Hi, I'd like us to build a robotic mulching mower. It's for people with a fair-sized, uneven garden who don't want to bury a boundary wire or rake up clippings. It should get round 1,500 m² of lawn in a day by itself, run for two hours on a charge at an average of 110 W, and manage grass banks of 25 degrees. Owners set the cutting height from their phone, anywhere from 35 to 80 mm. It has to find its own way, keep off furniture, pets and people, and go home when it starts to rain.

One person must be able to carry it up a few steps and put it on a shelf for the winter, so no more than 21 kg and 800 x 520 x 400 mm. It lives outdoors and will get hosed down, so IP46. It has to pass the safety standard for robotic mowers, IEC 60335-2-107, and I want the blades standing still within two seconds of a stop. It charges on the dock we already have, which gives 28 V at up to 5 A through two contacts, 56 mm apart and 92 mm above the lawn.

We're planning on 10,000 a year at a mid-market price, so cost matters, but it mustn't feel cheap. We assemble and test in house. Around us we have the usual suppliers for garden machines: press shops, machine shops, foundries of several kinds, moulders for plastics and rubber, thermoformers, tube benders, welders, laser cutters, board makers and distributors for motors, cells and bearings.

The designer's answer:

**What the lawn asks**

I start with area. At 0.45 m/s, with a 220 mm cut of which 190 mm is new grass, the mower does 0.45 × 0.19 × 3600 = 308 m² an hour. 1,500 m² takes about 5 hours, so two recharges fall in between. A 10 Ah pack at 5 A needs at least 2 hours each time, say 2.5. That makes a day of about 10 hours, and a 220 mm cutting circle is enough.

The bank sets the drive. At the 21 kg limit, 25 degrees takes 206 × sin 25° = 87 N. With a tenth of the load on the ground for rolling resistance, it comes to 106 N. On wheels of 112.5 mm radius that is 5.9 Nm for each of two.

**A nose that can go sideways**

Two driven rear wheels can steer by their difference in speed if the front follows freely. Four driven wheels would scrub the turf in every turn and double the motors. Castors are the usual answer, but a 190 mm castor with 40 mm of trail sweeps a 270 mm circle, and two side by side need 540 mm where I have 520. Smaller ones would fit and drop into every hole. I choose two 190 mm omni wheels, each with six long and six short rollers.

I toe them in by 27 degrees. When the mower spins about its rear axle, 478 mm behind, the hubs then take 73 % of the nose's speed; set straight, they would take 34 % and leave most of the motion to the rollers. The price is that the rollers also turn on straight runs.

Free omni wheels can't hold the nose on a side slope, so the rear wheels must. With about two thirds of the weight on the rear axle (an estimate), the centre of mass lies 159 mm ahead of it. At 18.5 kg the turning moment is 181 × sin 25° × 0.159 = 12 Nm. Over a 398 mm track that is 31 N, or 3.5 Nm a wheel. On a slant it adds to the climb at the lower wheel. With 38 N for its half of the slope's pull and 8 N for rolling, that wheel needs at most √(38² + 31²) + 8 = 57 N, or 6.4 Nm.

Each front wheel sits on a sprung arm, so that all four wheels stay loaded on rough ground. The spring is nearly free at the 8 degree droop stop, so only a hanging wheel gets there, and a Hall switch can tell that the nose has been lifted. A lift by the rear handle alone leaves these wheels loaded; the main board's tilt sensor must catch it, which is to be tested.

**Rear wheels**

A geared motor would be smaller, but it needs a sealed gearbox. A direct-drive hub motor rated 6 Nm, with a 14 Nm peak, covers the 5.9 Nm, and for a time the 6.4 Nm of a slant. Its die-cast shell is also the rim. The tyre's middle lies between its two 6002 bearings. The fixed axle is 15 mm stainless 303, bored 8 mm for the leads and clamped on 12 mm flats. If one wheel takes three times the whole weight off a kerb, 545 N acts 57.5 mm outside the outer clamp screws. The section there has a modulus of about 245 mm³, so the stress is 545 × 57.5 / 245 = 128 MPa, about half of the steel's yield. The clamp and its seat's screws in the plastic floor must still be worked out for this blow.

**Cutting and lifting**

A rigid bar blade hits a stone with its whole mass. I use three pairs of small pivoting blades of stainless 420 on a 186 mm disc, driven directly at 3,000 rpm by a 300 W motor. Each weighs about 3 g and pulls 0.003 × 314² × 0.093 = 28 N on its M4 screw. One blade of each pair runs below the disc and one about 14 mm higher, and a two-armed fan lifts the grass so that it is cut again. Finger guards and a comb move with the disc.

The phone setting means a powered lift. A swinging linkage would shift the cutter fore and aft and need more pivots. I hang the motor in a die-cast carriage on two 10 mm rods, with a stepper and a Tr8 x 2 screw that locks itself. The moving unit weighs about 2.4 kg, or 24 N, against the drive's 100 N. It travels 60 mm, from 30 to 90 mm cutting height. A rubber bellows closes the gap to the hull.

**Energy, and finding the way**

Twelve 21700 cells, six in series and two in parallel, give 21.9 V and 10 Ah, or 219 Wh. A third cell in parallel would add six cells, 0.41 kg and cost, so I started with twelve, which leave no reserve. With every drive at its peak the pack gives 55 A, within the 60 A of its connector. That is 27.5 A a cell, under its 45 A peak but over its lasting 25 A, so the controller must keep such peaks short.

Satellite positioning alone suffers beside walls, and a camera alone has little to go by on plain grass. I fit both: the antenna under the high rear end of the cover, about 300 mm above the lawn, and a stereo camera in the nose. Two pins in the cover sense rain. For whatever the camera misses there is a sprung bumper across the front, with 6 mm of travel. At 0.45 m/s the mower carries 1.9 J, which over 6 mm means 310 N on average, more than the bumper alone should pass on to a leg. So a front of closed-cell foam, 40 mm thick and 24 mm high, is glued to it. Squeezed by half, the foam gives 20 mm and brings the average down to 1.9 / 0.02 = 95 N. On a shin 60 mm wide that is 95 / (60 × 24) = 0.066 N/mm², and the foam is chosen for this pressure. The bumper's springs give way at about 15 N, so it still works as a touch switch, with rubber buffers behind it. With the front arms at rest, the foam clears the foot of a 25 degree bank by about 11 mm. At their 6 degree bump stop the nose sinks by 96 × sin 6° × 641 / 478 = 13 mm, so the foam can touch there and trip the switch. Its lower front edge must be cut back, and the bank then tested at full speed. As the bumper fills the front, the dock's contacts go in the tail.

**Hull and processes**

The chassis is two PP-GF30 mouldings that part at the rear axles' height. Axles, board, battery bay and lift are all laid in from above, and a sponge cord, squeezed by a third, closes the joint. At 10,000 a year moulds pay; thermoformed shells would need their bosses and seal groove added. Top cover, spine, lattice and bumper are ASA for the sun, the head's housings PC-ABS, light guides and stop key PC. Front wheel hubs, fan and disc are PA6-GF30. The mudguard hangs to 32 mm, where a stiff one would strike any taller root, so it is TPU: with a modulus of about 30 N/mm², its free 38 mm bend back by 30 mm at roughly 3 × 30 × 328 × 30 / 38³ = 16 N. Hub motor housings, axle seats, swing arms and the lift's carriage and ring are A380 die castings, machined only on seats, joints and holes. Each moulding is shaped for a straight pull where it can be; slides form the battery opening and the snap barbs.

Two lattice sides and a tower on the hull carry a spine. It holds the antenna, keys and head, and ends in the rear handle; a second handle is at the front.

Wheel leads run through the axles, and the cutter's leads have a loop for the lift. One trunk climbs to the spine through a slit seal, with a loop at each end so that the top and the cover can be lifted off. Two normally closed stop switches drop both power relays, and the drivers then short the motor phases to brake.

**Order of building**

Hub motors and lift unit are built aside. The lower chassis takes axles, main board, bay, lift and arms; the finished top closes it. Front wheels, bumper, handle and mudguard follow, then shroud, fan, disc and skirts from below. The pack slides in from the rear, and its door is hung last. For new blades the disc comes off on three screws.

**Against the brief**

- 1,500 m² in a day: about 10 hours on paper, without time for turns; to be tested.
- Two hours at 110 W: 219 / 110 = 1.99 hours with the pack run flat, so just missed, and an ageing pack will fall further short. The third cell in parallel must go in: 329 / 110 = 2.99 hours, with a larger pack, bay and door. A third row of cells makes the door 22 mm taller, so that it would reach the lawn when it hangs open; how it opens must still be worked out. One recharge of at least 3 hours then replaces the day's two of 2.
- 25 degree banks: to be tested. Straight up, 18.5 kg needs 5.2 Nm of the rated 6, but on a slant the lower wheel's 6.4 Nm is above the rating. Wet grass may not give the grip either; if so, the tyres' lugs or the weight on them must change. The controller must take steep banks straight up and down, 5.9 Nm even at 21 kg, and slant only in turns. That is barely under the rating, so the motors' heat on a long climb must be measured too.
- Cutting height: range met, 30 to 90 mm for the 35 to 80 asked; setting it from the phone is to be tested. At 35 mm the stiff comb hangs 35 − 19 = 16 mm above the lawn; if it strikes on uneven ground, its teeth must be shorter or softer.
- Size and mass: met as drawn, within 755 x 475 x 355 mm and 18.5 kg, against 800 x 520 x 400 mm and 21 kg. The handles must still be load-tested. Six more cells leave 21 − 18.5 − 0.41 = 2.1 kg for brakes and larger pack housing, which must still be weighed.
- Dock: met, contacts 56 mm apart at 92 mm; the pack takes at most 25.2 × 5 = 126 W of its 140 W, and the rest must cover the charger's losses and the electronics.
- IP46, the safety standard and the two-second stop: to be tested. Hull and head are sealed; the spine only drains, and its two boards are lacquered. Its 5 mm drain holes admit the 1 mm wire of IP4X, so it needs screens, or the boards sealed boxes.
- Finding its way, avoiding things, mulching and rain: to be tested.
- Mid-market price: not costed; parts, moulds and labour must be priced before release.

Two weak spots remain. There is no parking brake, so a stopped mower creeps on a steep bank and rolls freely with its pack out. Each rear wheel needs a brake that a spring closes at every stop and power loss; it will cost current, mass and room, and a place for it beside the hub motor must still be found. The model that follows has neither the brakes nor the larger pack yet, and both hold up its release. So does the bumper's foam: it is sized on paper only, for the average force and not the peak, and must be tested for a child's leg. It also stops 15 mm short of each end of the bumper, where a leg would still meet bare plastic, so it must be carried round them.

design.py (build123d, millimetres) builds the pieces and their assembly, and ends with product, the parts list, where each made piece names the folder of its shop programs. Its other words: bodies: what moves as one, the first standing still; joins: how the copies of a body hold; joints: a tree, each at 0 in the pose drawn; stops: copies that meet at the end of a range; couples: gears, screws, belts and cables; rolls: how it runs on the floor; springs: their two ends; cables: drawn only; order: each copy with the way it comes from, and how far; show: about six seconds of the product at work; along: threaded on before the wire is fixed; yearly: how many are made in a year; spec: the ratings, loads, sizes and flows of such a product; drives: what moves each axis; tools: tool points with their payload; unit: two parts of one bought reducer or screw. Part 1 of 5:

FILE: design.py
"""Robotic mulching mower with two hub motors, two toed-in omni wheels and a powered cutter lift.

x runs rearward from the bumper, +y is the mower's right side, z is up from the lawn.
An outline is a list of corners (x, y, radius); a half outline is its right side, front to rear.
"""

import math
from functools import cache

from build123d import *


def sin(angle):
    return math.sin(math.radians(angle))


def cos(angle):
    return math.cos(math.radians(angle))


def tan(angle):
    return math.tan(math.radians(angle))


def polar(radius, count, start=0):
    return [(radius * cos(start + 360 * k / count), radius * sin(start + 360 * k / count)) for k in range(count)]


def both(half):
    """The whole outline from its right half."""
    return [(x, -y, r) for x, y, r in half if y] + half[::-1]


def twice(spots):
    """Each spot on the right and its twin on the left."""
    return [(x, side * y, *rest) for x, y, *rest in spots for side in ((1, -1) if y else (1,))]


def oblong(x0, x1, y0, y1, r=0):
    return [(x0, y0, r), (x1, y0, r), (x1, y1, r), (x0, y1, r)]


DRAFT = 1  # degrees, on walls
RIB_DRAFT = 0.6  # degrees, on ribs, bosses and bores
SKIN = 2.5  # wall of covers
SLOPE = 8  # the spine and the deck's ledge fall forward by this
AXLE_X, AXLE_Z = 607, 112.5
CUTTER_X = 379
FRONT_X, FRONT_Y, FRONT_Z, TOE = 129, 172.5, 95, 27

# Screws for plastics: thread, boss, pilot hole, clearance hole, head, head height
SMALL = dict(d=2.9, boss=6.4, pilot=2.3, clear=3.3, head=5.5, high=2.4)
USUAL = dict(d=3.5, boss=7.4, pilot=2.8, clear=4.0, head=6.6, high=2.9)
LARGE = dict(d=4.2, boss=8.8, pilot=3.4, clear=4.7, head=8.0, high=3.5)

# Chassis
SEAM, FLOOR = AXLE_Z, 73  # heights of the joint face and of the underside
TUB_WALL, HULL_WALL, ROOF_WALL = 3.8, 3.5, 3  # lower tub's sealing wall; floors and upper chassis; its dome and the hood's roof
BULKHEAD_X, WAIST_X, TAIL_X, TAIL_Y = 194, 566, 704, 127
DECK = [(BULKHEAD_X, 140, 6), (261.5, 208, 27), (435, 218, 31), (508, 140, 45), (WAIST_X, 140, 5)]
TAIL = [(688, TAIL_Y, 18), (TAIL_X, 104, 22)]
TUB = DECK + [(WAIST_X, TAIL_Y, 0)] + TAIL
PROW = [(52.5, 95, 6), (115, 118, 20), (BULKHEAD_X + 8, 139, 0)]
PROW_TOP, PROW_STEP_X = 108, 113
WELL = [(213, 120, 22), (274, 181, 14), (424, 194, 16), (500, 103, 60), (534, 45, 90)]
WELL_ROOF = [(233, 84, 22), (285, 140, 14), (423, 144, 16), (495, 88, 60), (523, 38, 90)]
WELL_WALL_TOP, WELL_TOP = 108, 148
CHIMNEY_R, CHIMNEY_TOP = 62, 163.8
REAR_BOSS_R, REAR_BOSS_END = 47, 168
POD_A, POD_B, POD_END, POD_ROOT_Y = 36, 41.5, -37, 91  # front suspension pod: half width, half height, its end from the wheel
POD_SEAM = (-75, 0.6)  # the line round it: from the wheel, depth
GRIP = [(56.5, 58, 9), (88, 67, 2)]  # opening of the front handle
GRIP_SEAM = 98
BELLY_Z, BELLY_Y, BELLY_END = 65, 94, 662
GROOVE_IN, GROOVE_W, GROOVE_DEEP, CORD = 0.7, 2.4, 1.35, (2.5, 2)  # the cord is wider than its groove, which grips it
SEAL_PATH = DECK[:4] + [(AXLE_X - REAR_BOSS_R, 140, 1), (AXLE_X - REAR_BOSS_R, REAR_BOSS_END, 5), (AXLE_X + REAR_BOSS_R, REAR_BOSS_END, 5), (AXLE_X + REAR_BOSS_R, TAIL_Y, 1)] + TAIL
LEDGE_X, LEDGE_Z = 264, 119
DOME = [  # (z, half outline)
    (112, [(205, 123, 22), (270, 188, 18), (426, 198, 20), (500, 122, 40), (548, 100, 20)]),
    (141, [(216, 104, 24), (279, 174, 22), (424, 185, 24), (496, 120, 40), (544, 97, 20)]),
    (163, [(236, 88, 26), (292, 151, 30), (422, 164, 34), (490, 116, 40), (538, 92, 20)]),
    (192, [(292, 56, 20), (322, 104, 30), (420, 118, 40), (480, 98, 40), (524, 70, 20)]),
]
HOOD = [(415, 100, 30), (535, TAIL_Y, 200)] + TAIL
HOOD_EAVE, HOOD_LEAN = [186, 205, 211, 224], 3  # height of the shoulder at each corner, and how far it leans in
HOOD_RIDGE = (262, [(470, 36, 14), (548, 56, 120), (642, 58, 22), (658, 38, 22)])
HOOD_CROWN = [(400, 200), (480, 226), (560, 246), (640, 249), (720, 238)]  # (x, z) along the middle
HOOD_CAMBER = 18  # the crown falls by this at the sides
HOOD_PANEL, HOOD_PANEL_HIGH = [(430, 71, 0), (560, 77, 200), (662, 73, 24)], 0.8
TOWER = [(330, 68, 30), (468, 68, 24)]
TURRET = [(368, 62, 8), (428, 62, 6)], [(407, 24, 3), (419, 24, 2), (425, 36, 2), (458.5, 36, 6)]  # rooms inside the spine for the lift's head and its motor
TURRET_WALL, TURRET_ROOF, TURRET_TOP = 2.7, 280, 13.8  # the second top in the spine's frame
COLLAR, COLLAR_HOLE, TRUNK_D = (382.5, -44, 21.5, 5), 19, 5  # x, y, d, height; the trunk's plug passes the hole, and a slit seal closes it
VENT = (387, 0, 8)  # x, y, d
SPINE_FLOOR = -27  # underside of the spine, in its own frame
BROW = (144, 124)  # the upper chassis over the pivots: front x, top z
DOOR_Y, DOOR_Z0, DOOR_Z1 = 50, 127, 198  # battery opening
HINGE_X, HINGE_D, HINGE_Y = 710, 3, (13, 23)
LOOP = (678, 138, 104)  # guide loops behind the axle bosses: rear x, outer y, underside

CHASSIS_SCREWS = twice([(172, 0, 106), (222, 149, 104), (330, 199, 111), (460, 171.5, 130)])  # x, y, height of the joint
BOSS_SCREWS = twice([(AXLE_X - 31, 152, 128), (AXLE_X + 31, 152, 128)])
EAR_SCREWS, EAR_T, EAR_HIGH = twice([(TAIL_X + 4.6, 62)]), 3, 13
PACK_GUIDE = (560, 684, 38, 192.3)  # ribs over the battery: from, to, y, underside
BUMPER_SWITCH, LIFT_SWITCH = (62.5, 84, 92), (-58, 24, 96)  # the second in the arm's frame
HANDLE_SCREWS = twice([(77, 80.5, 101), (106, 82, 104)])
SKIRT_SCREWS = twice([(263, 195), (401, 205.5), (528, 126)])
FLAP_SCREWS = twice([(124, 0), (124, 52)])
BAY_SCREWS = twice([(529, 82, 111), (670, 102, 111)])
BAY_BEAM = (566, 40)  # x and half width of the rib that the bay's front arms start from
BOARD_SCREWS = twice([(552, 68), (654, 85)]) + [(610, -2)]
BOARD_Z = 80
SEAT_SCREWS = twice([(AXLE_X + dx, y) for dx in (-16, 16) for y in (104, 156)])
SEAT_Z = 98.5
SEALED_SCREWS, SCREW_GLAND = CHASSIS_SCREWS[1:] + BOSS_SCREWS + BAY_SCREWS, (6.1, 0.75)  # they pass the sealed room through an O-ring 4 x 1
SCREW_CUP = (3, 9.4)  # depth and mouth of the cones that lead the upper chassis' bosses onto their screws
SEAM_LUG_Y = 85  # lugs inside the bulkhead and the tail hold the upper rim over the cord
RING_SCREWS = [(CUTTER_X + x, y) for x, y in polar(74, 4, 45)]
LATTICE_SCREWS = [(240, 172), (304, 202), (396, 205), (482, 153)]
SPOT_FACE = 0.7  # level pads for their heads, under the sloping ledge
TOWER_SCREWS = twice([(48, 32), (130, 46)])  # in the spine's frame
LATTICE_RING, TOWER_RING = 3, 5  # bores of the O-rings that seal these screws' holes
HEAD_PADS, HEAD_Z = twice([(177, 42)]), 134
CONTACT_Y, CONTACT_Z = 28, 92
SWITCH_LEAD, LEAD_SEAL = (-50, 106, 3), (12, 9.6, 3, 2)  # y, z, d where it lies in the bulkhead; its foam: width, height, thickness, squeezed to

# Front suspension, in the arm's frame
PIVOT_X, PIVOT_D, PIVOT_LONG, ARM_HALF, PIVOT_CHEEK = -96, 8, 40, 11, 3.5
SPRING_X, DROOP, BUMP = -56, 8, 6  # the spring is all but free on the droop stop, so an arm gets there only when its wheel hangs
SPRING_SEAT, SPRING_TOP, SPIGOT_TOP, ARM_BOSS_R = 106, 143, 117, 10
# Bumper guides
TONGUE_Y, TONGUE_Z, POST_X, POST_D, BUMPER_TRAVEL = 82, (88, 92), 31, 9, 6
BUFFER, BUFFER_AT = (16, 20), (31, 19, 87)  # rubber: diameter and length; its foot in the bumper, which runs free for 2 before it meets the prow
# Skirts, guard rods, mudguard
SKIRT = [(201, 132, 2), (201, 151.5, 6), (260, 211, 29), (436.5, 221, 34), (509.5, 143, 42), (543, 143, 4), (543, 106, 8), (506, 107, 30), (427, 196, 14), (270, 186.5, 12), (218, 132, 2)]
SKIRT_Z0, SKIRT_Z1 = 58, 80
ROD_D = 6.35
GUARD_RODS = [((209, 139.5), (470, 155.6)), ((234, 164.5), (450, 177.8))]
FLAP_X, FLAP_Y, FLAP_Z, FLAP_T = 114, 73, 32, 3

# Spine, in its own frame: u rearward along the slope, v to the right, w up from it
RAIL_PATH = [(-153, 108.5, -146, 0), (-24, 97, -2, 45), (401, 97, -2, 50)]  # the frame's outer top edge: pillar foot, knee, handle corner
RAIL_END, RAIL_SEAM, COVER_SEAT = 410, -13, 5.5
RAIL_SECTION = [(-1, -11), (0, 0), (15.5, 7.5), (19.6, 7.5), (21, -11), (18.8, -11), (17.3, 4.9), (16, 4.9), (2.5, -1.7), (1.5, -11)]  # inward, up
PILLAR_STRETCH, PILLAR_FOOT = 1.5, 141
TRAY_SHOULDER, TRAY_NECK = 3, 74.5
COVER_Y, COVER_LEAN, COVER_TOP, COVER_END, COVER_CORNER = 81, 5, 29, 333, 42
COVER_ROLL = (21.5, 20, 40, 90)  # shoulder height and radius, width and radius of the crown's fall
FACE = [(-140, 36, 0), (-176, -4, 80), (-203.5, -54, 45), (-196, -84, 40), (-166, -126.1, 8)]  # side profile of the nose
CHEEK_Z = 155
FRAME_SCREWS = twice([(70, 86.5), (250, 86.5), (345, 86.5), (397, 30)])
COVER_CATCHES, CATCH_LEDGE, CATCH_EDGE = twice([(-92, 55, -1), (232, 54, 1)]), (-1, 2), 0.3  # u, v, the way each barb faces; w of the ledge it snaps under; root of the barb
STRUT_SCREWS = [13, 186]  # u of the screws that hold the lattice's upper ends
STOP_KEY, STOP_SIZE, STOP_TOP, STOP_TRAVEL = 41, (32, 62, 9), 35.5, 2
STOP_SPRING_V, STOP_PLUNGER_V = 21, 9
SWITCH_HIGH = 5.1  # the tactile switches: 0.25 stroke at 2.6 N
STOP_BOOT_FLOOR, STOP_PAD, STOP_SQUEEZE = 1, 2.4, 1  # the plungers press the silicone pads over the switches in by this
KEY_STRIP, KEY_SIZE = 98, (19, 56, 6)
KEY_BOARD, KEY_BOARD_TOP = (12, 116, 42), 16.5  # front, rear, half width
KEY_BOARD_SCREWS = twice([(17, 37), (73, 37), (111, 37)])
RAIN_U, RAIN_SIZE, RAIN_PITCH = -46, (7.5, 19), 7
TAIL_LIGHT = (270, 309, 58.5, 24, 9)  # ends, rear, half width, corner, width
CAP_END, CAP_Y, CAP_TOP, CAP_FIN, CAP_FLOOR = -72, 37, 32, 45.5, 19.5
CAP_SCREWS = twice([(-96, 24)])
TRAY_RIBS, TRAY_DRAINS = twice([(24, 67.5), (130, 43)]), twice([(-125, 62)])  # the ribs' front ends
RECEIVER_U, ANTENNA_U, TRAY_POST = 190, 262, -17
RECEIVER_SCREWS = twice([(RECEIVER_U - 17, 27), (RECEIVER_U + 17, 27)])
ANTENNA_SCREWS = twice([(ANTENNA_U, 31)])

# Lattice sides: flat facets between the nodes of the bars, moulded along a pull that rises outward
LATTICE_TILT, LATTICE_WALL, BEVEL = 35, 3.8, (14, 14)
NODES = dict(
    brow=(170, 90, 275), fore=(300, 76, 318), aft=(625, 78, 345), back=(625, 104, 200), heel=(615, 146, 135), hip=(520, 160, 135),
    rear=(440, 228, 148), front=(252, 220, 132), toe=(175, 145, 134), shin=(170, 98, 150),
    knee=(298, 103, 274), root=(540, 99, 303), cross=(392, 125, 257), fork=(313, 149, 210), waist=(497, 143, 197), foot=(205, 108, 152))
NODE_RING = "brow fore aft back heel hip rear front toe shin"
FACETS = ("brow fore knee, fore aft root, fore root knee, knee root cross, root aft back, root back heel, root heel waist, root waist cross, waist heel hip, waist hip rear, "
          "cross waist fork, fork waist rear, fork rear front, fork front foot, foot front toe, foot toe shin, foot shin brow, brow knee foot, knee fork foot, knee cross fork")
WINDOWS = [  # corners (x, y, z, radius) of the openings, on the mower's right side
    [(320, 99, 274, 2), (380, 115, 264, 40), (483, 99, 292, 2), (400, 70, 330, 10)],
    [(255, 92, 262, 3), (346, 120, 251, 6), (313, 135, 213, 14), (223, 107, 166, 4), (205, 88, 190, 6)],
    [(398, 124, 247, 18), (476, 139, 199, 9), (419, 199, 162, 11), (336, 144, 209, 9)],
    [(309, 157, 193, 9), (371, 195, 159, 3), (272, 193, 149, 22), (223, 131, 144, 7)],
    [(565, 90, 308, 5), (458, 112, 247, 9), (530, 126, 199, 60), (612, 129, 143, 2), (680, 110, 190, 5), (660, 70, 350, 5)],
]
RIM = [(186, 139, 0), (260, 212, 30), (437, 222, 35), (510, 144, 45), (562, 151, 20), (597, 138, 0)]
RIM_HEM = [(170, 119.5), (226, 119.5), (LEDGE_X, 113.5), (430, 134.5), (490, 147), (506, 166, 12), (560, 144), (620, 144)]  # lower edge, (x, z)
LUG, HEEL_X, TOE_Y = 5.2, 586, 108.4

# Head, in the spine's frame
HEAD_BACK, HEAD_WALL, HEAD_GAP, LID_T = -135, 2.2, 0.25, 3
LID_SCREWS = twice([(2, 65, -153), (-90, 70, -175)])  # (w, v, u of the joint)
HEAD_GASKET = (4, 3, 1.9)  # width, thickness, squeezed to
LID_RIB, LID_BROW, LID_CHIN = 1.5, (17, 58, 11), (-114, 20)  # ribs that hold the gasket down between the screws: thickness; w, half length and height; w and height
HEAD_VENT, HEAD_MEMBRANE = (6, 26, 6), (12, 0.3)  # (w, v, d) of the hole, which the cover shelters; diameter and thickness of its membrane
HEAD_PORT, HEAD_LEADS = (-2, 0, 14), [(0.5, 0, 4), (-5.5, 2.4, 1.6), (-5.5, -2.4, 1.6)]  # (w, v, d): the plugs pass the port, and a slit seal closes it
HEAD_SCREWS = twice([(-7, 14), (-7, 38)])  # (w, v), through ears on the tray's front wall
LENS_W, LENS_V, GLASS_U, GLASS = -1, 30, -184.4, (98, 26, 1.5)
CAMERA_FACE = [(-183, 30, 0), (-193.5, -8, 60), (-212, -50, 38), (-196, -90, 0)]
CAMERA_BODY, CAMERA_MOUTH = (60.5, -83, 23.5, 14), (52, -29, 19.5, 11)  # half width, bottom, top, corner
CAMERA_SCREWS = twice([(-47, 44), (-24, 40)])  # (w, v)
MODULE_U, MODULE_SCREWS = -158, twice([(LENS_W, 53)])
COMPUTER_W, COMPUTER_U = -72, -142.5
COMPUTER_SCREWS = twice([(COMPUTER_W - 26, 41), (COMPUTER_W + 26, 41)])
LAMP_W, LAMP_SPAN, LAMP_WIDE, LAMP_THICK = -56, (-99, -18), 10, 4
LAMP_IN, LAMP_SEAT = 7.9, -195  # the LED behind each light

# Front handle and bumper
HANDLE_BASE = [(25, 89, 26), (60, 96.5, 30), (111, 116, 2), (126, 90, 2), (152, 89.5, 0)]
HANDLE_BAND = [(27, 87, 25), (60, 89.5, 30), (111, 90.5, 2), (126, 88.5, 2), (151, 88, 0)]
BAND_Z, BAND_SLOPE = 114.5, 0.185
APRON = [(88, 102), (111, 108.5), (114, 114), (170, 138)]
APRON_RIBS = 7
BUMPER = [(11.5, 61, 4), (6.5, 71, 4), (6.5, 137, 45), (62, 222, 5), (76, 215.5, 4), (26, 133, 55), (46, 94, 3)]
BUMPER_Z = (73, 77.5, 102.5, 107)  # underside, seam, start of the chamfer, top
BUMPER_SCREWS = twice([(26, 0), (30.7, 158)])
BUMPER_SPRING = (38, 90, 10)  # y, z, outer diameter
BUMPER_MAGNETS, BUMPER_MAGNET = twice([(38.5, 68)]), (10, 5)
MAGNET_SEAT, BUMPER_SEAT = 100, 14.3
BUMPER_FOAM, FOAM_Z = [(-33.5, 149, 85), (4, 206, 20), (61, 206, 0), (18, 133, 0)], (78, 102)  # half outline, whose rear edge lies inside the bumper; underside and top

# Rear wheel, z outward along the axle from the tyre's inner face
WHEEL_Y, TYRE_R, TYRE_W, CROWN_R, SHOULDER_R, LUGS = 170, 112.5, 58, 103.5, 99, 12
LUG_LINE = [(-7, 0, 2.1, 0), (7, 0, 2.1, 0), (13, 1, 2.3, 0), (20, 3.6, 2.8, 0), (28.4, 8, 3.4, 11)]  # z, degrees swept back, half width, fall of its crest
LUG_LEAN = (20, 38)  # degrees, front and back
RIM_R, BEAD_R, BEAD_W, KEY_R, KEYS = 86, 93.5, 6, 86.5, 6
SHELL_END, SHELL_WALL, MAGNET_R, MAGNET_Z = 45, 3.5, 81.5, (17, 41)
STATOR_R, STATOR_Z, STATOR_TEETH = 74, (19, 39), 27
BEARING_6002, BEARING_6001 = (15, 20.4, 32, 9), (12, 17.1, 28, 8)  # bore, inner ring, outside, width
INNER_BEARING_Z, OUTER_BEARING_Z, SEAL_Z, SEAL_OD = 7, 45, -1, 26
HUB_SEAT_R, AXLE_R = (BEARING_6002[2] - 0.02) / 2, (BEARING_6002[0] - 0.02) / 2  # 32 N7, 15 f6: the turning outer rings are tight, the standing inner rings slide on
FLOAT, GLUE_GAP = 0.2, 0.15  # end float of a wheel's outer bearing; play of a glued seat in a moulding
SHELL_FLOOR = OUTER_BEARING_Z + BEARING_6002[3] + FLOAT
AXLE_SPAN, AXLE_COLLAR, AXLE_BORE, AXLE_FLATS = (-60, 54), (16, 33, 20), 8, (-55.6, -20.4, 12)
AXLE_MOUTH = 9  # 60 degree centre
STATOR_SEAT, STATOR_FLAT, LEAD_SLOT = 18, 7.6, (15, 30, 6.35)
CLAMP_Y, CLAMP_SCREWS, CLAMP_T = 132, [(dx, dy) for dx in (-14, 14) for dy in (-9.5, 9.5)], 3.42
DISH_SCREWS, BADGE_R, BADGE_Z = polar(31, 3, 30), 43, 63
BADGE_SIZE = (2 * BADGE_R - 1.2, 1)
COVER_SCREW_PAD, CLAMP_SIZE, CLAMP_HOLE = 55, (44, 35, 4), 5.5
COVER_SPIGOT = (MAGNET_R - 0.04, 13)  # radius, top
COVER_RING = (7.8, 10.45, MAGNET_R - 1.5)  # O-ring groove in the spigot: from, to, root radius

# Front wheel, z outward along the axle from its middle
OMNI_R, OMNI_PAIRS, OMNI_PHASE = 95, 6, 5
BIG_ROLLER, SMALL_ROLLER = (21.5, 17, 45), (17.5, 10, 30)  # radius, half length, length of its pin
ROLLER_PIN, ROLLER_GAP, TREAD = 4, 0.6, 4
TREAD_BLOCKS, TREAD_PITCH, TREAD_DEEP = 8, 6, 1  # blocks round a roller, pitch of their rows, their height
HUB_R, HUB_HALF, SPOKE_R, SPOKE_HALF = 59, 17, 77, 11
SPOKE_SCREW_TURNS = (17.6, 42.4)
SPOKE_SCREWS = [spot for turn in SPOKE_SCREW_TURNS for spot in polar(82, OMNI_PAIRS, turn)]
OMNI_BEARINGS, STUB = (-19, 3), (12, 30, 10, 16, 18, 8)  # shoulder d and length, thread and length, head d and height
CAP_R, CAP_SKIRT = 43, 21
CAP_CATCH, CAP_FINGER = 7, 4  # height of the edge that the cap snaps behind, half width of its fingers
SPOKE_CORE = [(61, 19.7, 0.5), (74.3, 19.7, 0.8), (74.3, 27.7, 0.5)]
ROOT_CORE, LONG_CORE = (52.1, 21), [(61, 19.7, 0.5), (92, 19.7, 0), (84, 33.2, 0)]
ARM_WEB = 1.6  # half its thickness

# Cutter, about its axis, z from the cutting height
CUT_HIGH, CUT_LOW, CUT_R = 90, 30, 110
DISC_R, BLADE_PIVOT, BLADE, BLADE_GAP = 93, 86, (36, 18, 0.76), 14  # blade: length, width, thickness; the stock strip nearest to 0.7
BLADE_BEVEL, BLADE_HOLE = 20, 6.2
BLADE_INSERT = (4, 5, 6)  # thread, outside, length
BLADE_SCREW = (6, 1.2, 4, 5, 10, 2.2)  # shoulder d and length, thread and length, head d and height
DISC_SCREWS, DISC_TOP, FAN_FLOOR = polar(13.5, 3, 25), 12, 15
DISC_BEAD, DISC_BAY, DISC_HOLES = (91, 1.5), (75, 19), polar(65, 3, 60)  # radius and underside of the bead; where it steps in round a blade: radius, half width
HUB_SPIGOT, DISC_COLLAR = (14, DISC_TOP + 0.3, 9.5), 18  # diameter, end and bore; it centres the disc by a collar, and the collar the fan
HUB_STEPS = (FAN_FLOOR, 21, 24, 41)  # underside, floor of the bore, top of the flange, top
SHAFT_D, SHAFT_FLAT, SET_SCREW_Z = 10, 4, 34.5
FAN_R, FAN_Z = 104, 28
SHROUD = [(-159, 104, 40), (-112, 133, 50), (58, 133, 100), (141, 50, 100)]
SHROUD_HEM, SHROUD_EAVE, SHROUD_TOP, SHROUD_WALL = -7, 30, 47, 3
MOUTH_FRAME = (-109, 86)  # rear edge and half width of the bead round the ribs
GUARD = [(-124, 116, 2), (-113, 131.5, 8), (55, 133, 70), (91, 101, 3), (74, 84, 3), (40, 105, 40), (-92, 105, 10)]
GUARD_SCREWS = [(-108, 127), (-9, 128), (80, 103.5)]
COMB_R, COMB_HALF, COMB_TEETH, COMB_Z = 135, 33, 17, 6
COMB_SCREWS = twice([(127 * cos(COMB_HALF + 5), 127 * sin(COMB_HALF + 5))])
MOTOR = (70, 62, 50, 22)  # diameter, length, bolt circle, pilot
MOTOR_SCREWS = polar(MOTOR[2] / 2, 4, 45)
BOOT_LIP, BOOT_FLANGE, BOOT_CUFF = 2, 2.6, 2.4  # the gap that clamps each flange of the bellows, its thickness, and that of its cuff
CUP_FLOOR, CUP_R, CUP_TOP, CUP_FOOT = 52.5, 39, 152, 30
COOLER_T, COOLER_HOLE, COOLER_SCREWS = 3, 39, polar(82, 6, 30)  # the plate that gives the motor's heat to the fan's wind and carries the shroud
COOLER_Z = SHROUD_TOP - SHROUD_WALL - COOLER_T
MOTOR_GLAND = (28.3, 30.4, 1.1)  # radii and depth of the groove for the O-ring 57 x 1.5 under the motor

# Lift, about the cutter's axis, heights from the lawn
RING_Z, RING_T, GUIDE_D, GUIDES, LEAD_X = CHIMNEY_TOP + BOOT_LIP, 3.5, 10, twice([(27, 47)]), 53
GUIDE_Z, GUIDE_SOCKET, LIFT_HEAD_Z, PLATE_T = (172, 287), 5, 273, 4
HAT, HAT_DRAFT, HAT_PLAY = (9.5, 13.2, 3), 3, 0.5  # the head's hats over the shafts: reach to the front, half width, wall; they stand in pockets of the turret
STEPPER = (42.3, 34, 31, 100)  # NEMA 17: square, length, screw pitch, lead screw
STEPPER_SCREWS = twice([(-STEPPER[2] / 2, STEPPER[2] / 2), (STEPPER[2] / 2, STEPPER[2] / 2)])
GUIDE_TAP, BUSH_TOP = 10, GUIDE_Z[1] - GUIDE_SOCKET - CUT_HIGH
GUIDE_PLAY = 0.4  # in the sockets: the shafts find their place in the carriage's bushes before their screws are tightened
NUT_SCREWS = twice([(LEAD_X, 8)])
HOME_SWITCH, HOME_MAGNET = (-11, -50, 178), (10.5, -47, CUP_TOP - 1.5)

# Battery, its bay and its door
PACK = (540, 694, 47, 6)  # front, rear, half width, corner
PACK_Z, PACK_WALL = (128, 180, 192), 2.2  # underside, seam, top
PACK_STEP = (1.1, 1.8)  # width and height
CELL_D, CELL_LONG, CELL_PITCH, CELL_START, SERIES = 21, 70, 22.4, (566, 142.2), 6  # 21700 cells, 6S2P
PACK_EYE, STRAP = (20, 701, 3.6), (12, 1, 42)  # y, rear edge and bar of the eye; width, thickness and drop of the loop in it
CELL_CAP, CELL_RING = (14, 0.4), (14.2, 20.6, 0.3)  # the positive cap; the insulating ring round it
HOLDER_DEEP, HOLDER_WALL, STRIP_T, STRIP_W, STRIP_SLOT = 10, 1.5, 0.3, 12, (5, 1.2)
PLUG_Z, PLUG_Y, PLUG_SCREWS = 171, 15, twice([(529, 21)])
DOOR_LEAN, DOOR_SIZE, DOOR_SKIN = 1.54, (9, 91, 56.5), (4.75, 7.25)  # in the door's frame: up the hood's rear wall, across, out from it
HINGE_PIN = 20  # length
GASKET = (4, 4, 2.5)  # width, thickness, squeezed to
DOOR_FRAME, DOOR_RIB = (19.5, 84, 46, 4), (1.3, -8)  # the rib that takes the gasket's push to hinge and latch: from, to, half width, corner; its thickness and its tip
LATCH_AT, LATCH_TRAVEL, LATCH_BOX, LATCH_SEAT = 73, 6, (66, 82, 8), 48
LATCH_FLOOR, LATCH_SPRING_OUT = (-3.6, -1.6), 1.6
LATCH_CATCH = (2, 4, 3.5)  # reach behind the wall, thickness, and its 45 degree lead-in
LATCH_SEAL = (3, 1.5, 1)  # foam round the slider's slot: width, thickness, squeezed to
CONTACT, CONTACT_ROUND = (15, 2.5, 4, 12), 1.5  # head, its height, thread, length
NUT_T, THIN_NUT_T = 3.2, 2  # M4
TERMINAL, TERMINAL_BARREL, TERMINAL_SLEEVE = (4.3, 8.5, 0.8), (4, 7, 11.8), (4.9, 7.8, 18.3)  # crimp ring M4: hole, ring, thickness; diameter, from, to
# Boards
MAIN_BOARD, BOARD_T = (542, 682, 92), 1.6  # front, rear, half width
MAIN_PLUGS = dict(battery=(575, 85.5), right=(626, 84), left=(626, -84), cutter=(553, 0), charge=(675, 70), lift=(672, -60), trunk=(578, -86), switches=(572, -77), home=(589, -77), thermistor=(548, 50), sensors=(548, -44))
MAIN_PLUGS |= {"right sensors": (665.5, 87), "left sensors": (665.5, -86)}
MAIN_PEGS = twice([(549.8, 10.9, 3)]) + [(576.8, 69.6, 2.4)]  # x, y, d: for the cutter's socket and its fuse holder
KEY_PLUGS = {"trunk": (45, -38.5), "computer": (30, 38.5), "rain": (47, 38.5), "front lights": (60, 38.5), "receiver": (92, 38.5), "rear light": (92, -38.5)}

# Springs: wire, outer diameter, active coils, free length, fitted length
ARM_SPRING = (1.8, 16, 5, 43, SPRING_TOP - SPRING_SEAT)
BUMPER_COIL = (0.9, BUMPER_SPRING[2], 9, 47, 38.5)
STOP_SPRING = (0.6, 6.5, 7, 20, STOP_TOP - 2 - KEY_BOARD_TOP - STOP_BOOT_FLOOR)
LATCH_SPRING = (0.7, 6, 9, 23, LATCH_BOX[0] - LATCH_SEAT)
# ISO 4762 and ISO 7380 heads: diameter and height for each thread
CAP_HEAD, BUTTON_HEAD = {3: (5.5, 3), 4: (7, 4), 5: (8.5, 5)}, {4: (7.6, 2.2), 5: (9.5, 2.75)}
SWITCH_T = 6  # height of a Hall switch


# ---------------------------------------------------------------- outlines and drafted solids


def pair(*solids):
    return [s for solid in solids for s in (solid, solid.mirror(Plane.XZ))]


def inset(outline, by):
    """The outline moved inward."""
    spots = [Vector(x, y) for x, y, _ in outline]
    hand = math.copysign(1, sum(a.cross(b).Z for a, b in zip(spots, spots[1:] + spots[:1])))
    moved = []
    for k, (here, (_, _, r)) in enumerate(zip(spots, outline)):
        a, b = (here - spots[k - 1]).normalized(), (spots[(k + 1) % len(spots)] - here).normalized()
        corner = here + Vector(-a.Y - b.Y, a.X + b.X) * (hand * by / (1 + a.dot(b)))
        moved.append((corner.X, corner.Y, r and max(r - by * math.copysign(1, hand * a.cross(b).Z), 0.4)))
    return moved


def rounded(corners, closed=True):
    """A wire through corners (x, y, z, radius), each rounded by its radius."""
    spots, ends = [Vector(*c[:3]) for c in corners], []
    for k, (here, corner) in enumerate(zip(spots, corners)):
        if not corner[3]:
            ends.append((here, None, here))
            continue
        a, b = (spots[k - 1] - here).normalized(), (spots[(k + 1) % len(spots)] - here).normalized()
        half, r = a.get_angle(b) / 2, corner[3]
        ends.append((here + a * (r / tan(half)), here + (a + b).normalized() * (r / sin(half) - r), here + b * (r / tan(half))))
    edges = []
    for k, (start, middle, end) in enumerate(ends):
        if middle is not None:
            edges.append(Edge.make_three_point_arc(start, middle, end))
        if closed or k + 1 < len(ends):
            following = ends[(k + 1) % len(ends)][0]
            if (following - end).dot(spots[(k + 1) % len(ends)] - spots[k]) < 1e-4:
                raise ValueError(f"the radii at {corners[k]} and the next corner overlap")
            edges.append(Edge.make_line(end, following))
    return Wire(edges)


def level(outline, z, by=0):
    """The outline as a wire at height z (a number, or one for each corner), moved inward by so much."""
    heights = z if isinstance(z, (list, tuple)) else [z] * len(outline)
    return rounded([(x, y, h, r) for (x, y, r), h in zip(inset(outline, by), heights)])


def true_faces(loft):
    """A ruled loft's faces, the flat ones as planes."""
    for face in loft.faces():
        flat = face.geom_type == GeomType.BSPLINE and face.is_planar and all(edge.length - (edge @ 1 - edge @ 0).length < 1e-7 for edge in face.edges())
        yield Face(Wire.make_polygon([edge @ 0 for edge in face.outer_wire().order_edges()])) if flat else face


def tiers(*wires):
    return Solid(Shell(list(true_faces(Solid.make_loft(wires, ruled=True))))).fix()


def stack(outline, *levels):
    """A solid through the outline at each (z, inset)."""
    return tiers(*(level(outline, z, by) for z, by in levels))


def prism(outline, z0, z1, by=0, draft=DRAFT):
    """Stands on z0 and narrows toward z1."""
    return stack(outline, (z0, by), (z1, by + abs(z1 - z0) * tan(draft)))


def rib(x0, x1, y0, y1, tip, root):
    """A rib or pad with these sizes at its tip, wider at its root."""
    return prism(oblong(x0, x1, y0, y1), tip, root, draft=-RIB_DRAFT)


def pin(x, y, d, tip, root, draft=RIB_DRAFT):
    """A boss or core pin, d across at its tip and wider at its root."""
    way = Plane((x, y, tip), z_dir=(0, 0, root - tip))
    if not draft:
        return Solid.make_cylinder(d / 2, abs(root - tip), way)
    return Solid.make_cone(d / 2, d / 2 + abs(root - tip) * tan(draft), abs(root - tip), way)


def bore(x, y, d, z0, z1):
    return pin(x, y, d, z0, z1, 0)


def pilot(x, y, screw, mouth, floor):
    """The cored hole that a screw cuts its thread in."""
    return pin(x, y, screw["pilot"] - 0.1, floor, mouth + math.copysign(0.2, mouth - floor))


def rod(d, start, end):
    way = Vector(end) - Vector(start)
    return Solid.make_cylinder(d / 2, way.length, Plane(start, z_dir=way))


def block(x0, x1, y0, y1, z0, z1):
    return Solid.make_box(x1 - x0, y1 - y0, z1 - z0, Plane((x0, y0, z0)))


def side_face(profile, y=0):
    return Face(rounded([(c[0], y, c[1], c[2] if len(c) > 2 else 0) for c in profile]))


def across(profile, y0=-260, y1=260):
    """A side profile of corners (x, z, radius), run across the mower."""
    return Solid.extrude(side_face(profile, y0), (0, y1 - y0, 0))


def turned(profile, angle=360):
    """A profile of corners (r, z, radius), turned about z."""
    return Solid.revolve(side_face(profile), angle, Axis.Z)


def around(solid, count, start=0):
    return [solid.rotate(Axis.Z, start + 360 * k / count) for k in range(count)]


def less(solid, *tools):
    return solid.cut(*tools)


def common(solid, *tools):
    for tool in tools:
        solid = Compound((solid & tool).solids())
    return solid


SPINE = Plane((307, 0, 282), x_dir=(cos(SLOPE), 0, sin(SLOPE)), z_dir=(-sin(SLOPE), 0, cos(SLOPE))).location
ARM = Pos(FRONT_X, FRONT_Y) * Rot(0, 0, 90 + TOE)  # on the lawn under the right front wheel, x out along its axle


# ---------------------------------------------------------------- chassis


def ledge_z(x):
    return LEDGE_Z + max(x - LEDGE_X, 0) * tan(SLOPE)


@cache
def rear_boss(wall, far):
    """The right axle boss, from the joint face to the height far."""
    barrel = rod(2 * (REAR_BOSS_R - wall), (AXLE_X, 100, AXLE_Z), (AXLE_X, 180, AXLE_Z))
    start = SEAM + math.copysign(bool(wall), SEAM - far)
    return common(barrel, prism(oblong(540, 670, 110 + wall, REAR_BOSS_END - wall), start, far))


def pod_section(x, wall):
    return Wire([Edge.make_ellipse(POD_B - wall, POD_A - wall, Plane((x, 0, SEAM), x_dir=(0, 0, 1), z_dir=(-1, 0, 0)))])


@cache
def pod(wall, far):
    """The right suspension pod, from the joint face to the height far."""
    barrel = Solid.extrude(Face(pod_section(POD_END + 5, wall)), (-100, 0, 0))
    if not wall:
        x, deep = POD_SEAM
        neck = Solid.make_loft([pod_section(x + k, deep - abs(k)) for k in (1, 0, -1)], ruled=True)
        barrel = less(barrel, less(block(x - 0.9, x + 0.9, -50, 50, 60, 165), neck))
    start = SEAM + math.copysign(wall > 0, SEAM - far)
    trimmed = ARM * common(barrel, prism(oblong(-140, POD_END - wall, -50, 50), start, far))
    return common(trimmed, prism(oblong(80, BULKHEAD_X + 2 - wall, POD_ROOT_Y + wall, 200), start, far))


@cache
def well(wall):
    """The cutter's well, or with a wall its outside."""
    return tiers(level(both(WELL), 60, -0.9 - wall), level(both(WELL), WELL_WALL_TOP + wall / 2, -wall), level(both(WELL_ROOF), WELL_TOP + wall, -wall / 2))


def waist(wall, far):
    """Ends the deck's rear wall where it meets the right axle boss."""
    return rib(WAIST_X - 8, WAIST_X + 6, TAIL_Y - 8, DECK[-1][1] - wall, far, SEAM + math.copysign(1, SEAM - far))


def screw_tubes(spots, root=FLOOR + 0.2, cupped=False):
    """Tubes that let a screw and its driver up to a joint: their outsides and their holes."""
    deep, mouth = SCREW_CUP
    outer = [pin(x, y, 12.2, z + deep * cupped, root) for x, y, z in spots]
    holes = [hole for x, y, z in spots for hole in (pin(x, y, 7.6, z - 3, 55), bore(x, y, USUAL["clear"], z - 4, z + 1))]
    cups = [Pos(x, y, z) * turned([(0, 0), (USUAL["boss"] / 2 + 0.05, 0), (mouth / 2, deep + 0.1), (0, deep + 0.1)]) for x, y, z in spots if cupped]
    return outer, holes + cups


def beside_arm(near, far):
    """This span along the pivot, on each side of the arm."""
    return [(near, far), (-far, -near)]


def pivot_saddles(root):
    """Two forks that a pivot pin's ends lie in, between cheeks that rise past its top: saddles, cheeks and the saddles' cores."""
    r, wide, near, end = PIVOT_D / 2, PIVOT_D / 2 + PIVOT_CHEEK, ARM_HALF + 1.4, PIVOT_LONG / 2
    saddles = [rib(PIVOT_X - wide, PIVOT_X + wide, *span, SEAM, root) for span in beside_arm(near, end + 1.5)]
    cheeks = [prism(oblong(PIVOT_X + a, PIVOT_X + b, *span), SEAM, SEAM + r + 0.5, 0, RIB_DRAFT) for span in beside_arm(near, end - 0.8) for a, b in beside_arm(r, wide)]
    cores = [rib(PIVOT_X - 3.3, PIVOT_X + 3.3, *span, FLOOR + HULL_WALL + 1, SEAM + 1) for span in beside_arm(near + 2.8, near + 5.2)]
    clear = rib(100, BULKHEAD_X - 3, 0, 200, SEAM + r + 1, root - 1)  # of the bulkhead
    return [pair(*(common(ARM * solid, clear).solid() for solid in solids)) for solids in (saddles, cheeks, cores)]


def seam_lugs():
    levels = ((FLOOR + 1, 3.2, 9.5, 1.6), (SEAM + 0.5, HULL_WALL + 0.15, 8.5, 1.2), (SEAM + 2.7, 5, 8.4, 1.15))  # z, from and to inside the edge, half width
    return pair(*(tiers(*(level(oblong(*sorted((x + way * a, x + way * b)), SEAM_LUG_Y - half, SEAM_LUG_Y + half), z) for z, a, b, half in levels)) for x, way in ((BULKHEAD_X, 1), (TAIL_X, -1))))


def lead_notch():
    """The switches' lead is laid into the bulkhead under the cord: the pad there, the pocket for its foam, and its slot."""
    (y, z, d), (wide, high, _, gap), x = SWITCH_LEAD, LEAD_SEAL, BULKHEAD_X + GROOVE_IN + GROOVE_W / 2
    pocket = rib(x - gap / 2, x + gap / 2, y - wide / 2 + 0.5, y + wide / 2 - 0.5, SEAM - GROOVE_DEEP - high + 0.3, SEAM)
    return rib(x - 2.4, x + 2.4, y - wide / 2 - 2, y + wide / 2 + 2, SEAM, FLOOR), pocket, rib(x - 5, x + 5, y - d / 2 - 0.5, y + d / 2 + 0.5, z - d / 2 - 0.2, SEAM + 1)


def seam_cuts(far):
    """What both chassis halves leave free at their joint face."""
    start = SEAM + math.copysign(1, SEAM - far)
    axle = rod(15.3, (AXLE_X, 160, SEAM), (AXLE_X, 175, SEAM))
    gland = rod(18.4, (AXLE_X, REAR_BOSS_END - GROOVE_IN - GROOVE_W + 0.05, SEAM), (AXLE_X, REAR_BOSS_END - GROOVE_IN - 0.1, SEAM))
    pivot = ARM * rod(PIVOT_D, (PIVOT_X, -PIVOT_LONG / 2 - 0.2, SEAM), (PIVOT_X, PIVOT_LONG / 2 + 0.2, SEAM))
    slot = ARM * prism(oblong(POD_END - 7, POD_END + 3, -ARM_BOSS_R - 2, ARM_BOSS_R + 2), start, far)
    hinge = rod(HINGE_D + 0.3, (HINGE_X, HINGE_Y[0] - 1, SEAM), (HINGE_X, HINGE_Y[1] + 1, SEAM))
    return pair(axle, gland, pivot, slot, hinge)


def hinge_lugs(far):
    return pair(prism(oblong(TAIL_X - 2.5, HINGE_X + 4.5, *HINGE_Y), SEAM, far))


def tail_ears():
    return [prism(oblong(TAIL_X - 2.5, x + 3.2, y - 3.4, y + 3.4, 2), SEAM, SEAM - EAR_T) for x, y in EAR_SCREWS]


def tail_bosses():
    """Each is tied to the tail's wall by a rib."""
    top = SEAM + EAR_HIGH
    return [solid for x, y in EAR_SCREWS for solid in (pin(x, y, SMALL["boss"] - 0.2, top, SEAM), rib(TAIL_X - 2.5, x, y - 1.3, y + 1.3, top, SEAM))]


def ring_of(outline, outer, inner, z0, z1, draft=DRAFT):
    """A wall between two insets of an outline, narrowing from z0 to z1."""
    past = math.copysign(1, z1 - z0)
    return less(prism(outline, z0, z1, outer, draft), prism(outline, z0 - past, z1 + past, inner, -draft))

@cache
def lower_chassis_moulding():
    inner_floor, below, well_wall = FLOOR + HULL_WALL, BELLY_Z - 5, HULL_WALL - 0.3
    belly = both([(520, BELLY_Y, 10), (BELLY_END, BELLY_Y, 10)])
    grip_wall, front = prism(both(GRIP), FLOOR + 1, GRIP_SEAM, -3.4), PROW[0][0]
    tubes, tube_holes = (plain + cupped for plain, cupped in zip(screw_tubes(HANDLE_SCREWS + BAY_SCREWS, below), screw_tubes(CHASSIS_SCREWS + BOSS_SCREWS, below, True)))
    (saddles, cheeks, saddle_cores), (lead_pad, *lead_cuts) = pivot_saddles(below), lead_notch()
    switches = twice([BUMPER_SWITCH, tuple((ARM * Pos(LIFT_SWITCH)).position)])
    stop_top = SEAM - (SEAM - FRONT_Z + ARM_BOSS_R) / cos(DROOP) - (POD_END - 8 - PIVOT_X) * tan(DROOP)
    tongue = less(prism(oblong(POST_X - 10, front + 3.6, TONGUE_Y - 10.3, TONGUE_Y + 10.3, 2.5), PROW_TOP, TONGUE_Z[0]), across([(0, TONGUE_Z[1]), (front - 0.3, TONGUE_Z[1]), (front - 0.1, PROW_TOP + 1), (0, PROW_TOP + 1)]))
    slot = prism(oblong(POST_X - POST_D / 2, POST_X + BUMPER_TRAVEL + POST_D / 2, TONGUE_Y - POST_D / 2 - 0.25, TONGUE_Y + POST_D / 2 + 0.25, POST_D / 2 - 0.2), TONGUE_Z[0] - 0.1, TONGUE_Z[1] + 1, 0, -RIB_DRAFT)
    loop = less(prism(oblong(AXLE_X + REAR_BOSS_R - 3, LOOP[0], TAIL_Y - 2, LOOP[1]), SEAM, LOOP[2]), prism(oblong(AXLE_X + REAR_BOSS_R - 3.5, LOOP[0] - 2, TAIL_Y - 3, LOOP[1] - 2), 100, SEAM + 1))

    # What stands in the tub: screw tubes, and seats for the swing arms, axles, board and switches
    standing = tubes + [well(well_wall), grip_wall, lead_pad] + saddles + pair(ARM * rib(POD_END - 11, POD_END - 8, -8, 8, stop_top, below))
    standing += [pin(x, y, USUAL["boss"], FLOOR + 15, below) for x, y in SKIRT_SCREWS + FLAP_SCREWS] + [pin(x, y, LARGE["boss"], SEAT_Z, below) for x, y in SEAT_SCREWS]
    standing += [pin(x, y, SMALL["boss"], z, below) for x, y, z in switches + [(x, y, BOARD_Z) for x, y in BOARD_SCREWS]]
    sealed = stack(both(TUB), (inner_floor, TUB_WALL + 2), (inner_floor + 1.5, TUB_WALL + 0.4), (SEAM + 1, TUB_WALL))
    prow = stack(both(PROW[:2] + [(BULKHEAD_X + HULL_WALL, 138, 0)]), (inner_floor, HULL_WALL + 0.5), (SEAM + 1, HULL_WALL))
    rooms = sealed.fuse(prow, stack(belly, (BELLY_Z + HULL_WALL, 6), (inner_floor + 1, 2.5)), *pair(rear_boss(TUB_WALL, 60), pod(HULL_WALL, 60), waist(TUB_WALL, 93.5)))

    with BuildPart() as tub:
        add([stack(both(TUB), (FLOOR, 3), (FLOOR + 2.5, 0.65), (SEAM, 0)), *pair(rear_boss(0, 60), pod(0, 60)),
             less(stack(both(PROW), (FLOOR, 3), (FLOOR + 2.5, 0.65), (SEAM, 0)), across([(40, PROW_TOP), (PROW_STEP_X, PROW_TOP), (PROW_STEP_X + 1, 120), (40, 120)]))])
        add([stack(belly, (BELLY_Z, 3), (FLOOR + 1, 0)), stack(both([(139, 76, 8), (192, 116, 3)]), (FLOOR - 1, 2.5), (FLOOR + 1, 0))]
            + [prism(oblong(BELLY_END - 4, BELLY_END + 22, y - 1.2, y + 1.2), FLOOR + 1, BELLY_Z + 2) for y in range(-70, 71, 20)]  # ribs behind the belly
            + hinge_lugs(SEAM - 4.4) + tail_ears() + pair(loop, less(tongue, slot)))
        add(less(rooms, *standing), mode=Mode.SUBTRACT)

        # Above the joint face: the tubes' ends, the cutter's well and the chimney that the carriage runs in
        add([less(solid, block(0, 800, -250, 250, 0, SEAM - 3)) for solid in [well(well_wall)] + tubes if solid.bounding_box().max.Z > SEAM]
            + [Pos(CUTTER_X, 0) * turned([(0, WELL_TOP), (CHIMNEY_R + 4.2, WELL_TOP), (CHIMNEY_R + 3.8, CHIMNEY_TOP), (0, CHIMNEY_TOP)])]
            + [pin(x, y, USUAL["boss"], RING_Z, WELL_TOP + 1) for x, y in RING_SCREWS] + cheeks + seam_lugs())
        add([well(0), pin(CUTTER_X, 0, 2 * CHIMNEY_R, CHIMNEY_TOP + 1, WELL_TOP - 1, DRAFT), prism(both(GRIP), GRIP_SEAM + 1, 70, 0.5, -DRAFT), rib(front - 1, front + 6, -69.8, 69.8, GRIP_SEAM, 120)], mode=Mode.SUBTRACT)
        pilots = [pilot(x, y, USUAL, RING_Z, WELL_TOP + 3) for x, y in RING_SCREWS] + [pilot(x, y, USUAL, FLOOR, FLOOR + 12.5) for x, y in SKIRT_SCREWS + FLAP_SCREWS]
        pilots += [pilot(x, y, LARGE, SEAT_Z, FLOOR + (3.5 if abs(y) < TAIL_Y else 0.5)) for x, y in SEAT_SCREWS]
        pilots += [pilot(x, y, SMALL, BOARD_Z, BELLY_Z + 4) for x, y in BOARD_SCREWS] + [pilot(x, y, SMALL, z, FLOOR + 4) for x, y, z in switches]
        groove = ring_of(both(SEAL_PATH), GROOVE_IN, GROOVE_IN + GROOVE_W, SEAM + 0.1, SEAM - GROOVE_DEEP, 0)
        add(pilots + tube_holes + [bore(x, y, SMALL["clear"], 100, 120) for x, y in EAR_SCREWS] + seam_cuts(stop_top - 2) + [groove], mode=Mode.SUBTRACT)
        add(saddle_cores + lead_cuts, mode=Mode.SUBTRACT)
        add([bore(x, y, SCREW_GLAND[0], z - SCREW_GLAND[1], z + 0.5) for x, y, z in SEALED_SCREWS], mode=Mode.SUBTRACT)
        add(pair(ARM * pin(POD_END - 17, 0, 4, inner_floor, below)), mode=Mode.SUBTRACT)  # drains the pods and the prow
    return tub.part


def contact_holes():
    """Start and direction of the holes for the charge contacts' studs."""
    return [((TAIL_X + 1, side * CONTACT_Y, CONTACT_Z), (-1, 0, 0), 4.2, 7) for side in (1, -1)]


def drilled(holes):
    return [rod(d, at, Vector(at) + Vector(way) * deep) for at, way, d, deep in holes]


def make_lower_chassis():
    with BuildPart() as tub:
        add(lower_chassis_moulding())
        add(drilled(contact_holes()), mode=Mode.SUBTRACT)
    return tub.part


@cache
def hood(wall):
    """The rear hood, or with a wall the room under it."""
    low, roof = SEAM - bool(wall), min(wall, ROOF_WALL)
    flanks = tiers(level(both(HOOD), low, wall), level(both(HOOD), [z - wall / 2 for z in HOOD_EAVE + HOOD_EAVE[::-1]], wall + HOOD_LEAN), level(both(HOOD_RIDGE[1]), HOOD_RIDGE[0] - roof, roof / 3))
    arches = []
    for x, z in HOOD_CROWN:
        a, b = Vector(x, -135, z - roof - HOOD_CAMBER), Vector(x, 135, z - roof - HOOD_CAMBER)
        arches.append(Wire([Edge.make_three_point_arc(a, (x, 0, z - roof), b), Edge.make_line(b, (x, 135, 90)), Edge.make_line((x, 135, 90), (x, -135, 90)), Edge.make_line((x, -135, 90), a)]))
    return common(flanks, Solid.make_loft(arches))


@cache
def dome(wall):
    """The dome over the cutter's well, or with a wall the room under it."""
    shifts = [(-1, 1), (0.45, 0.9), (0.8, 0.6), (1, 0.5)]  # shares of the wall, down and inward
    rings = [level(both(half), (z - wall * down) if k else SEAM + (-1 if wall else 2), wall * inward) for k, ((z, half), (down, inward)) in enumerate(zip(DOME, shifts))]
    return Solid.make_loft(rings)


def deck(wall):
    """The deck's rim up to its sloping ledge."""
    ledge = across([(150, 100), (600, 100), (600, ledge_z(600) - wall), (LEDGE_X, LEDGE_Z - wall), (150, LEDGE_Z - wall)])
    return common(prism(both(DECK), SEAM - bool(wall), 170, wall), ledge)


def tower(wall):
    return common(prism(both(TOWER), 170 - wall, 300, wall, 1.5), SPINE * block(-100, 300, -100, 100, -200, SPINE_FLOOR - wall))


def hat_outline(x, y):
    front, half, _ = HAT
    return [(x - front, y - half, 2), (x + half, y - half, 5), (x + half, y + half, 5), (x - front, y + half, 2)]


def turret(wall):
    """Closes the hull over the lift, and holds the lift's head in two pockets."""
    low, high = (prism(both(half), 255, top, wall - TURRET_WALL - 0.2) for half, top in zip(TURRET, (TURRET_ROOF - wall, 320)))
    foot = SPINE_FLOOR - (20 if wall else 1)
    mouth = TURRET_ROOF - TURRET_WALL
    grown = (mouth - 1 - LIFT_HEAD_Z + PLATE_T) * tan(HAT_DRAFT) - HAT_PLAY + wall - TURRET_WALL
    pockets = [Pos(CUTTER_X, 0) * prism(hat_outline(x, y), mouth - 1, GUIDE_Z[1] + 10 - wall, grown, HAT_DRAFT) for x, y in GUIDES]
    return [common(solid, SPINE * block(-100, 300, -100, 100, foot, TURRET_TOP - wall)) for solid in (low, high)] + pockets


def lattice_seats():
    """On the ledge, round each lattice screw."""
    return [Pos(x, y, ledge_z(x)) * Rot(0, -SLOPE if x > LEDGE_X else 0, 0) for x, y in twice(LATTICE_SCREWS)]


def tower_seats():
    return [SPINE * Pos(u, v, SPINE_FLOOR) for u, v in TOWER_SCREWS]


def door_opening():
    """Formed by a slide that draws rearward."""
    return Plane.YZ.location * prism(oblong(-DOOR_Y, DOOR_Y, DOOR_Z0, DOOR_Z1, 5), TAIL_X - 8, TAIL_X + 80, 0, -DRAFT)


@cache
def upper_chassis_moulding():
    wall, (front, rear, guide_y, guide_z) = HULL_WALL, PACK_GUIDE
    brow = both([(BROW[0], POD_ROOT_Y + 5, 3), (BULKHEAD_X + 2, POD_ROOT_Y + 5, 0)])
    brow_room = both([(BROW[0] + wall, POD_ROOT_Y + 9, 0), (BULKHEAD_X, POD_ROOT_Y + 9, 0)])
    bump_stop = SPIGOT_TOP + (SPRING_X + 2 - PIVOT_X) * sin(BUMP)

    # What hangs from the roof: bosses for the screws from below, keepers and spring seats for the swing arms, the battery's guides
    hanging = [pin(x, y, USUAL["boss"], z, 170) for x, y, z in CHASSIS_SCREWS + BOSS_SCREWS] + [pin(x, y, 7, ledge_z(x) - wall - SPOT_FACE, 170) for x, y in twice(LATTICE_SCREWS)]
    seat = [ARM * rib(SPRING_X - a, SPRING_X + a, -b, b, SPRING_TOP, 170) for a, b in ((9, 1.2), (1.2, 9))]
    keepers = [ARM * rib(PIVOT_X - 3.4, PIVOT_X + 3.4, *span, SEAM + PIVOT_D / 2 - 0.6, 170) for span in beside_arm(ARM_HALF + 1.8, ARM_HALF + 4.4)]
    hanging += pair(*keepers, ARM * pin(SPRING_X, 0, 10, bump_stop, 170), *seat, rib(front, rear, guide_y - 0.7, guide_y + 0.7, guide_z, 260))
    chamfered_waist = common(waist(wall + 0.5, 139), across([(550, 100), (WAIST_X + 10, 100), (WAIST_X + 10, 112), (WAIST_X - 6, 140), (550, 140)]))
    rooms = deck(wall).fuse(dome(ROOF_WALL), hood(wall), tower(wall), prism(brow_room, SEAM - 1, BROW[1] - 3), *pair(rear_boss(TUB_WALL, 165), pod(wall, 165), chamfered_waist))

    with BuildPart() as hull:
        add([deck(0), dome(0), hood(0), tower(0), *turret(0), pin(*COLLAR[:2], COLLAR[2] + 4.6, TURRET_ROOF + COLLAR[3], TURRET_ROOF - 1), prism(brow, SEAM, BROW[1])] + pair(rear_boss(0, 165), pod(0, 165))
            + [pin(x, y, 13, HEAD_Z, BROW[1] - 1, DRAFT) for x, y in HEAD_PADS] + hinge_lugs(SEAM + 4.4) + tail_bosses())
        add(common(prism(both(HOOD_PANEL), 200, 260, 0, 3), Pos(0, 0, HOOD_PANEL_HIGH) * hood(0)))
        add(less(rooms, *hanging), mode=Mode.SUBTRACT)
        add([less(pin(x, y, USUAL["boss"], z, 170), block(0, 800, -250, 250, SEAM + 1, 200)) for x, y, z in CHASSIS_SCREWS if z < SEAM])
        holes = [pilot(x, y, USUAL, z, ledge_z(x) - wall) for x, y, z in CHASSIS_SCREWS[1:]] + [pilot(x, y, USUAL, z, z + 15) for x, y, z in CHASSIS_SCREWS[:1] + BOSS_SCREWS]
        holes += [pilot(x, y, SMALL, SEAM, SEAM + 11) for x, y in EAR_SCREWS]
        holes += pair(ARM * pin(SPRING_X, 0, 5, SEAM + POD_B - wall, bump_stop - 1)) + [pin(x, y, 7.6, HEAD_Z - 3, SEAM) for x, y in HEAD_PADS]
        holes += [pin(x, y, SMALL["clear"], ledge_z(x) + 1, ledge_z(x) - wall - 1) for x, y in twice(LATTICE_SCREWS)]
        for u, v in TOWER_SCREWS:
            spot = (SPINE * Pos(u, v, SPINE_FLOOR - wall / 2)).position
            holes.append(pin(spot.X, spot.Y, 4.5, spot.Z + 4, spot.Z - 4))
        holes += [bore(*hole, TURRET_ROOF - 4, TURRET_ROOF + 1) for hole in ((*COLLAR[:2], COLLAR_HOLE), VENT)] + [pin(*COLLAR[:3], TURRET_ROOF, TURRET_ROOF + COLLAR[3] + 0.5)]
        holes += [seat * pin(0, 0, ring + 2.3, -SCREW_GLAND[1], 0.3, SLOPE + DRAFT) for seats, ring in ((lattice_seats(), LATTICE_RING), (tower_seats(), TOWER_RING)) for seat in seats]
        add(holes + turret(TURRET_WALL) + seam_cuts(SEAM + 5), mode=Mode.SUBTRACT)
    return hull.part


def make_upper_chassis():
    with BuildPart() as hull:
        add(upper_chassis_moulding())
        add(door_opening(), mode=Mode.SUBTRACT)
    return hull.part


def guard_rod_ends(k):
    return [(x, y, FLOOR - ROD_D / 2) for x, y in GUARD_RODS[k]]


@cache
def make_right_skirt():
    with BuildPart() as skirt:
        add(stack(SKIRT, (SKIRT_Z0, 2), (SKIRT_Z0 + 2, 0.35), (SKIRT_Z1, 0)))
        add(stack(SKIRT, (SKIRT_Z0 + SKIN, SKIN + 0.5), (SKIRT_Z1 + 1, SKIN - 0.3)), mode=Mode.SUBTRACT)
        add(prism(both(DECK), FLOOR, SKIRT_Z1 + 2, 0.2, -DRAFT), mode=Mode.SUBTRACT)
        tubes, holes = screw_tubes([(x, y, FLOOR) for x, y in SKIRT_SCREWS if y > 0], SKIRT_Z0 + 1)
        add(tubes)
        add(holes, mode=Mode.SUBTRACT)
        for k in range(len(GUARD_RODS)):  # notches that the rods lie in, and a stop at each end
            start, end = map(Vector, guard_rod_ends(k))
            frame, long = Plane((start.X, start.Y, 0), x_dir=end - start, z_dir=(0, 0, 1)).location, guard_rod_length(k)
            add([frame * rib(x - 0.8, x + 0.8, -2.5, 2.5, FLOOR - 1, SKIRT_Z0 + 1) for x in (-1.1, long + 1.1)])
            add(frame * rib(0, long, -ROD_D / 2, ROD_D / 2, FLOOR - ROD_D, FLOOR + 0.5), mode=Mode.SUBTRACT)
    return skirt.part


def mirrored(part):
    with BuildPart() as twin:
        add(part)
        mirror(about=Plane.XZ, mode=Mode.REPLACE)
    return twin.part


def make_left_skirt():
    return mirrored(make_right_skirt())


def guard_rod_length(k):
    return round(math.dist(*GUARD_RODS[k]))


def guard_rod(k):
    with BuildPart() as bar:
        Cylinder(ROD_D / 2, guard_rod_length(k), align=(Align.CENTER, Align.CENTER, Align.MIN))
    return bar.part


def make_inner_guard_rod():
    return guard_rod(0)


def make_outer_guard_rod():
    return guard_rod(1)


def make_mudguard():
    front = [(-FLAP_Y, FLOOR - 1, 0), (1.5 - FLAP_Y, FLAP_Z, 9), (FLAP_Y - 1.5, FLAP_Z, 9), (FLAP_Y, FLOOR - 1, 0)]
    blade = prism(oblong(FLAP_X + 0.5, FLAP_X + 0.5 + FLAP_T, -FLAP_Y - 5, FLAP_Y + 5), FLOOR - 1, FLAP_Z - 1, 0, RIB_DRAFT)
    with BuildPart() as flap:
        add(prism(oblong(FLAP_X, FLAP_X + 18, -FLAP_Y - 1, FLAP_Y + 1), FLOOR, FLOOR - 3))
        add(common(blade, Plane.YZ.location * prism(front, FLAP_X, FLAP_X + 5, 0, 0)))
        add([bore(x, y, USUAL["clear"], FLOOR - 4, FLOOR + 1) for x, y in FLAP_SCREWS], mode=Mode.SUBTRACT)
    return flap.part


# ---------------------------------------------------------------- spine, cover and lattice

ALONG_U = Plane((0, 0, 0), x_dir=(0, 0, 1), z_dir=(1, 0, 0)).location  # for outlines in (w, -v), with u as their height
LATTICE = Plane((0, 0, 0), x_dir=(1, 0, 0), z_dir=(0, cos(LATTICE_TILT), sin(LATTICE_TILT))).location


def rail_corners(inward, up):
    """Right half of a line along the frame, so far inside and above its outer top edge."""
    (u0, v0, w0, _), (u1, v1, w1, knee), (u2, v2, w2, corner) = RAIL_PATH
    shift = (1 - PILLAR_STRETCH) * up * (u1 - u0) / (w1 - w0)
    return [(u0, v0 - inward, w0 + PILLAR_STRETCH * up, 0), (u1 + shift, v1 - inward, w1 + up, knee), (u2 - 0.9 * inward, v2 - inward, w2 + up, corner - inward)]
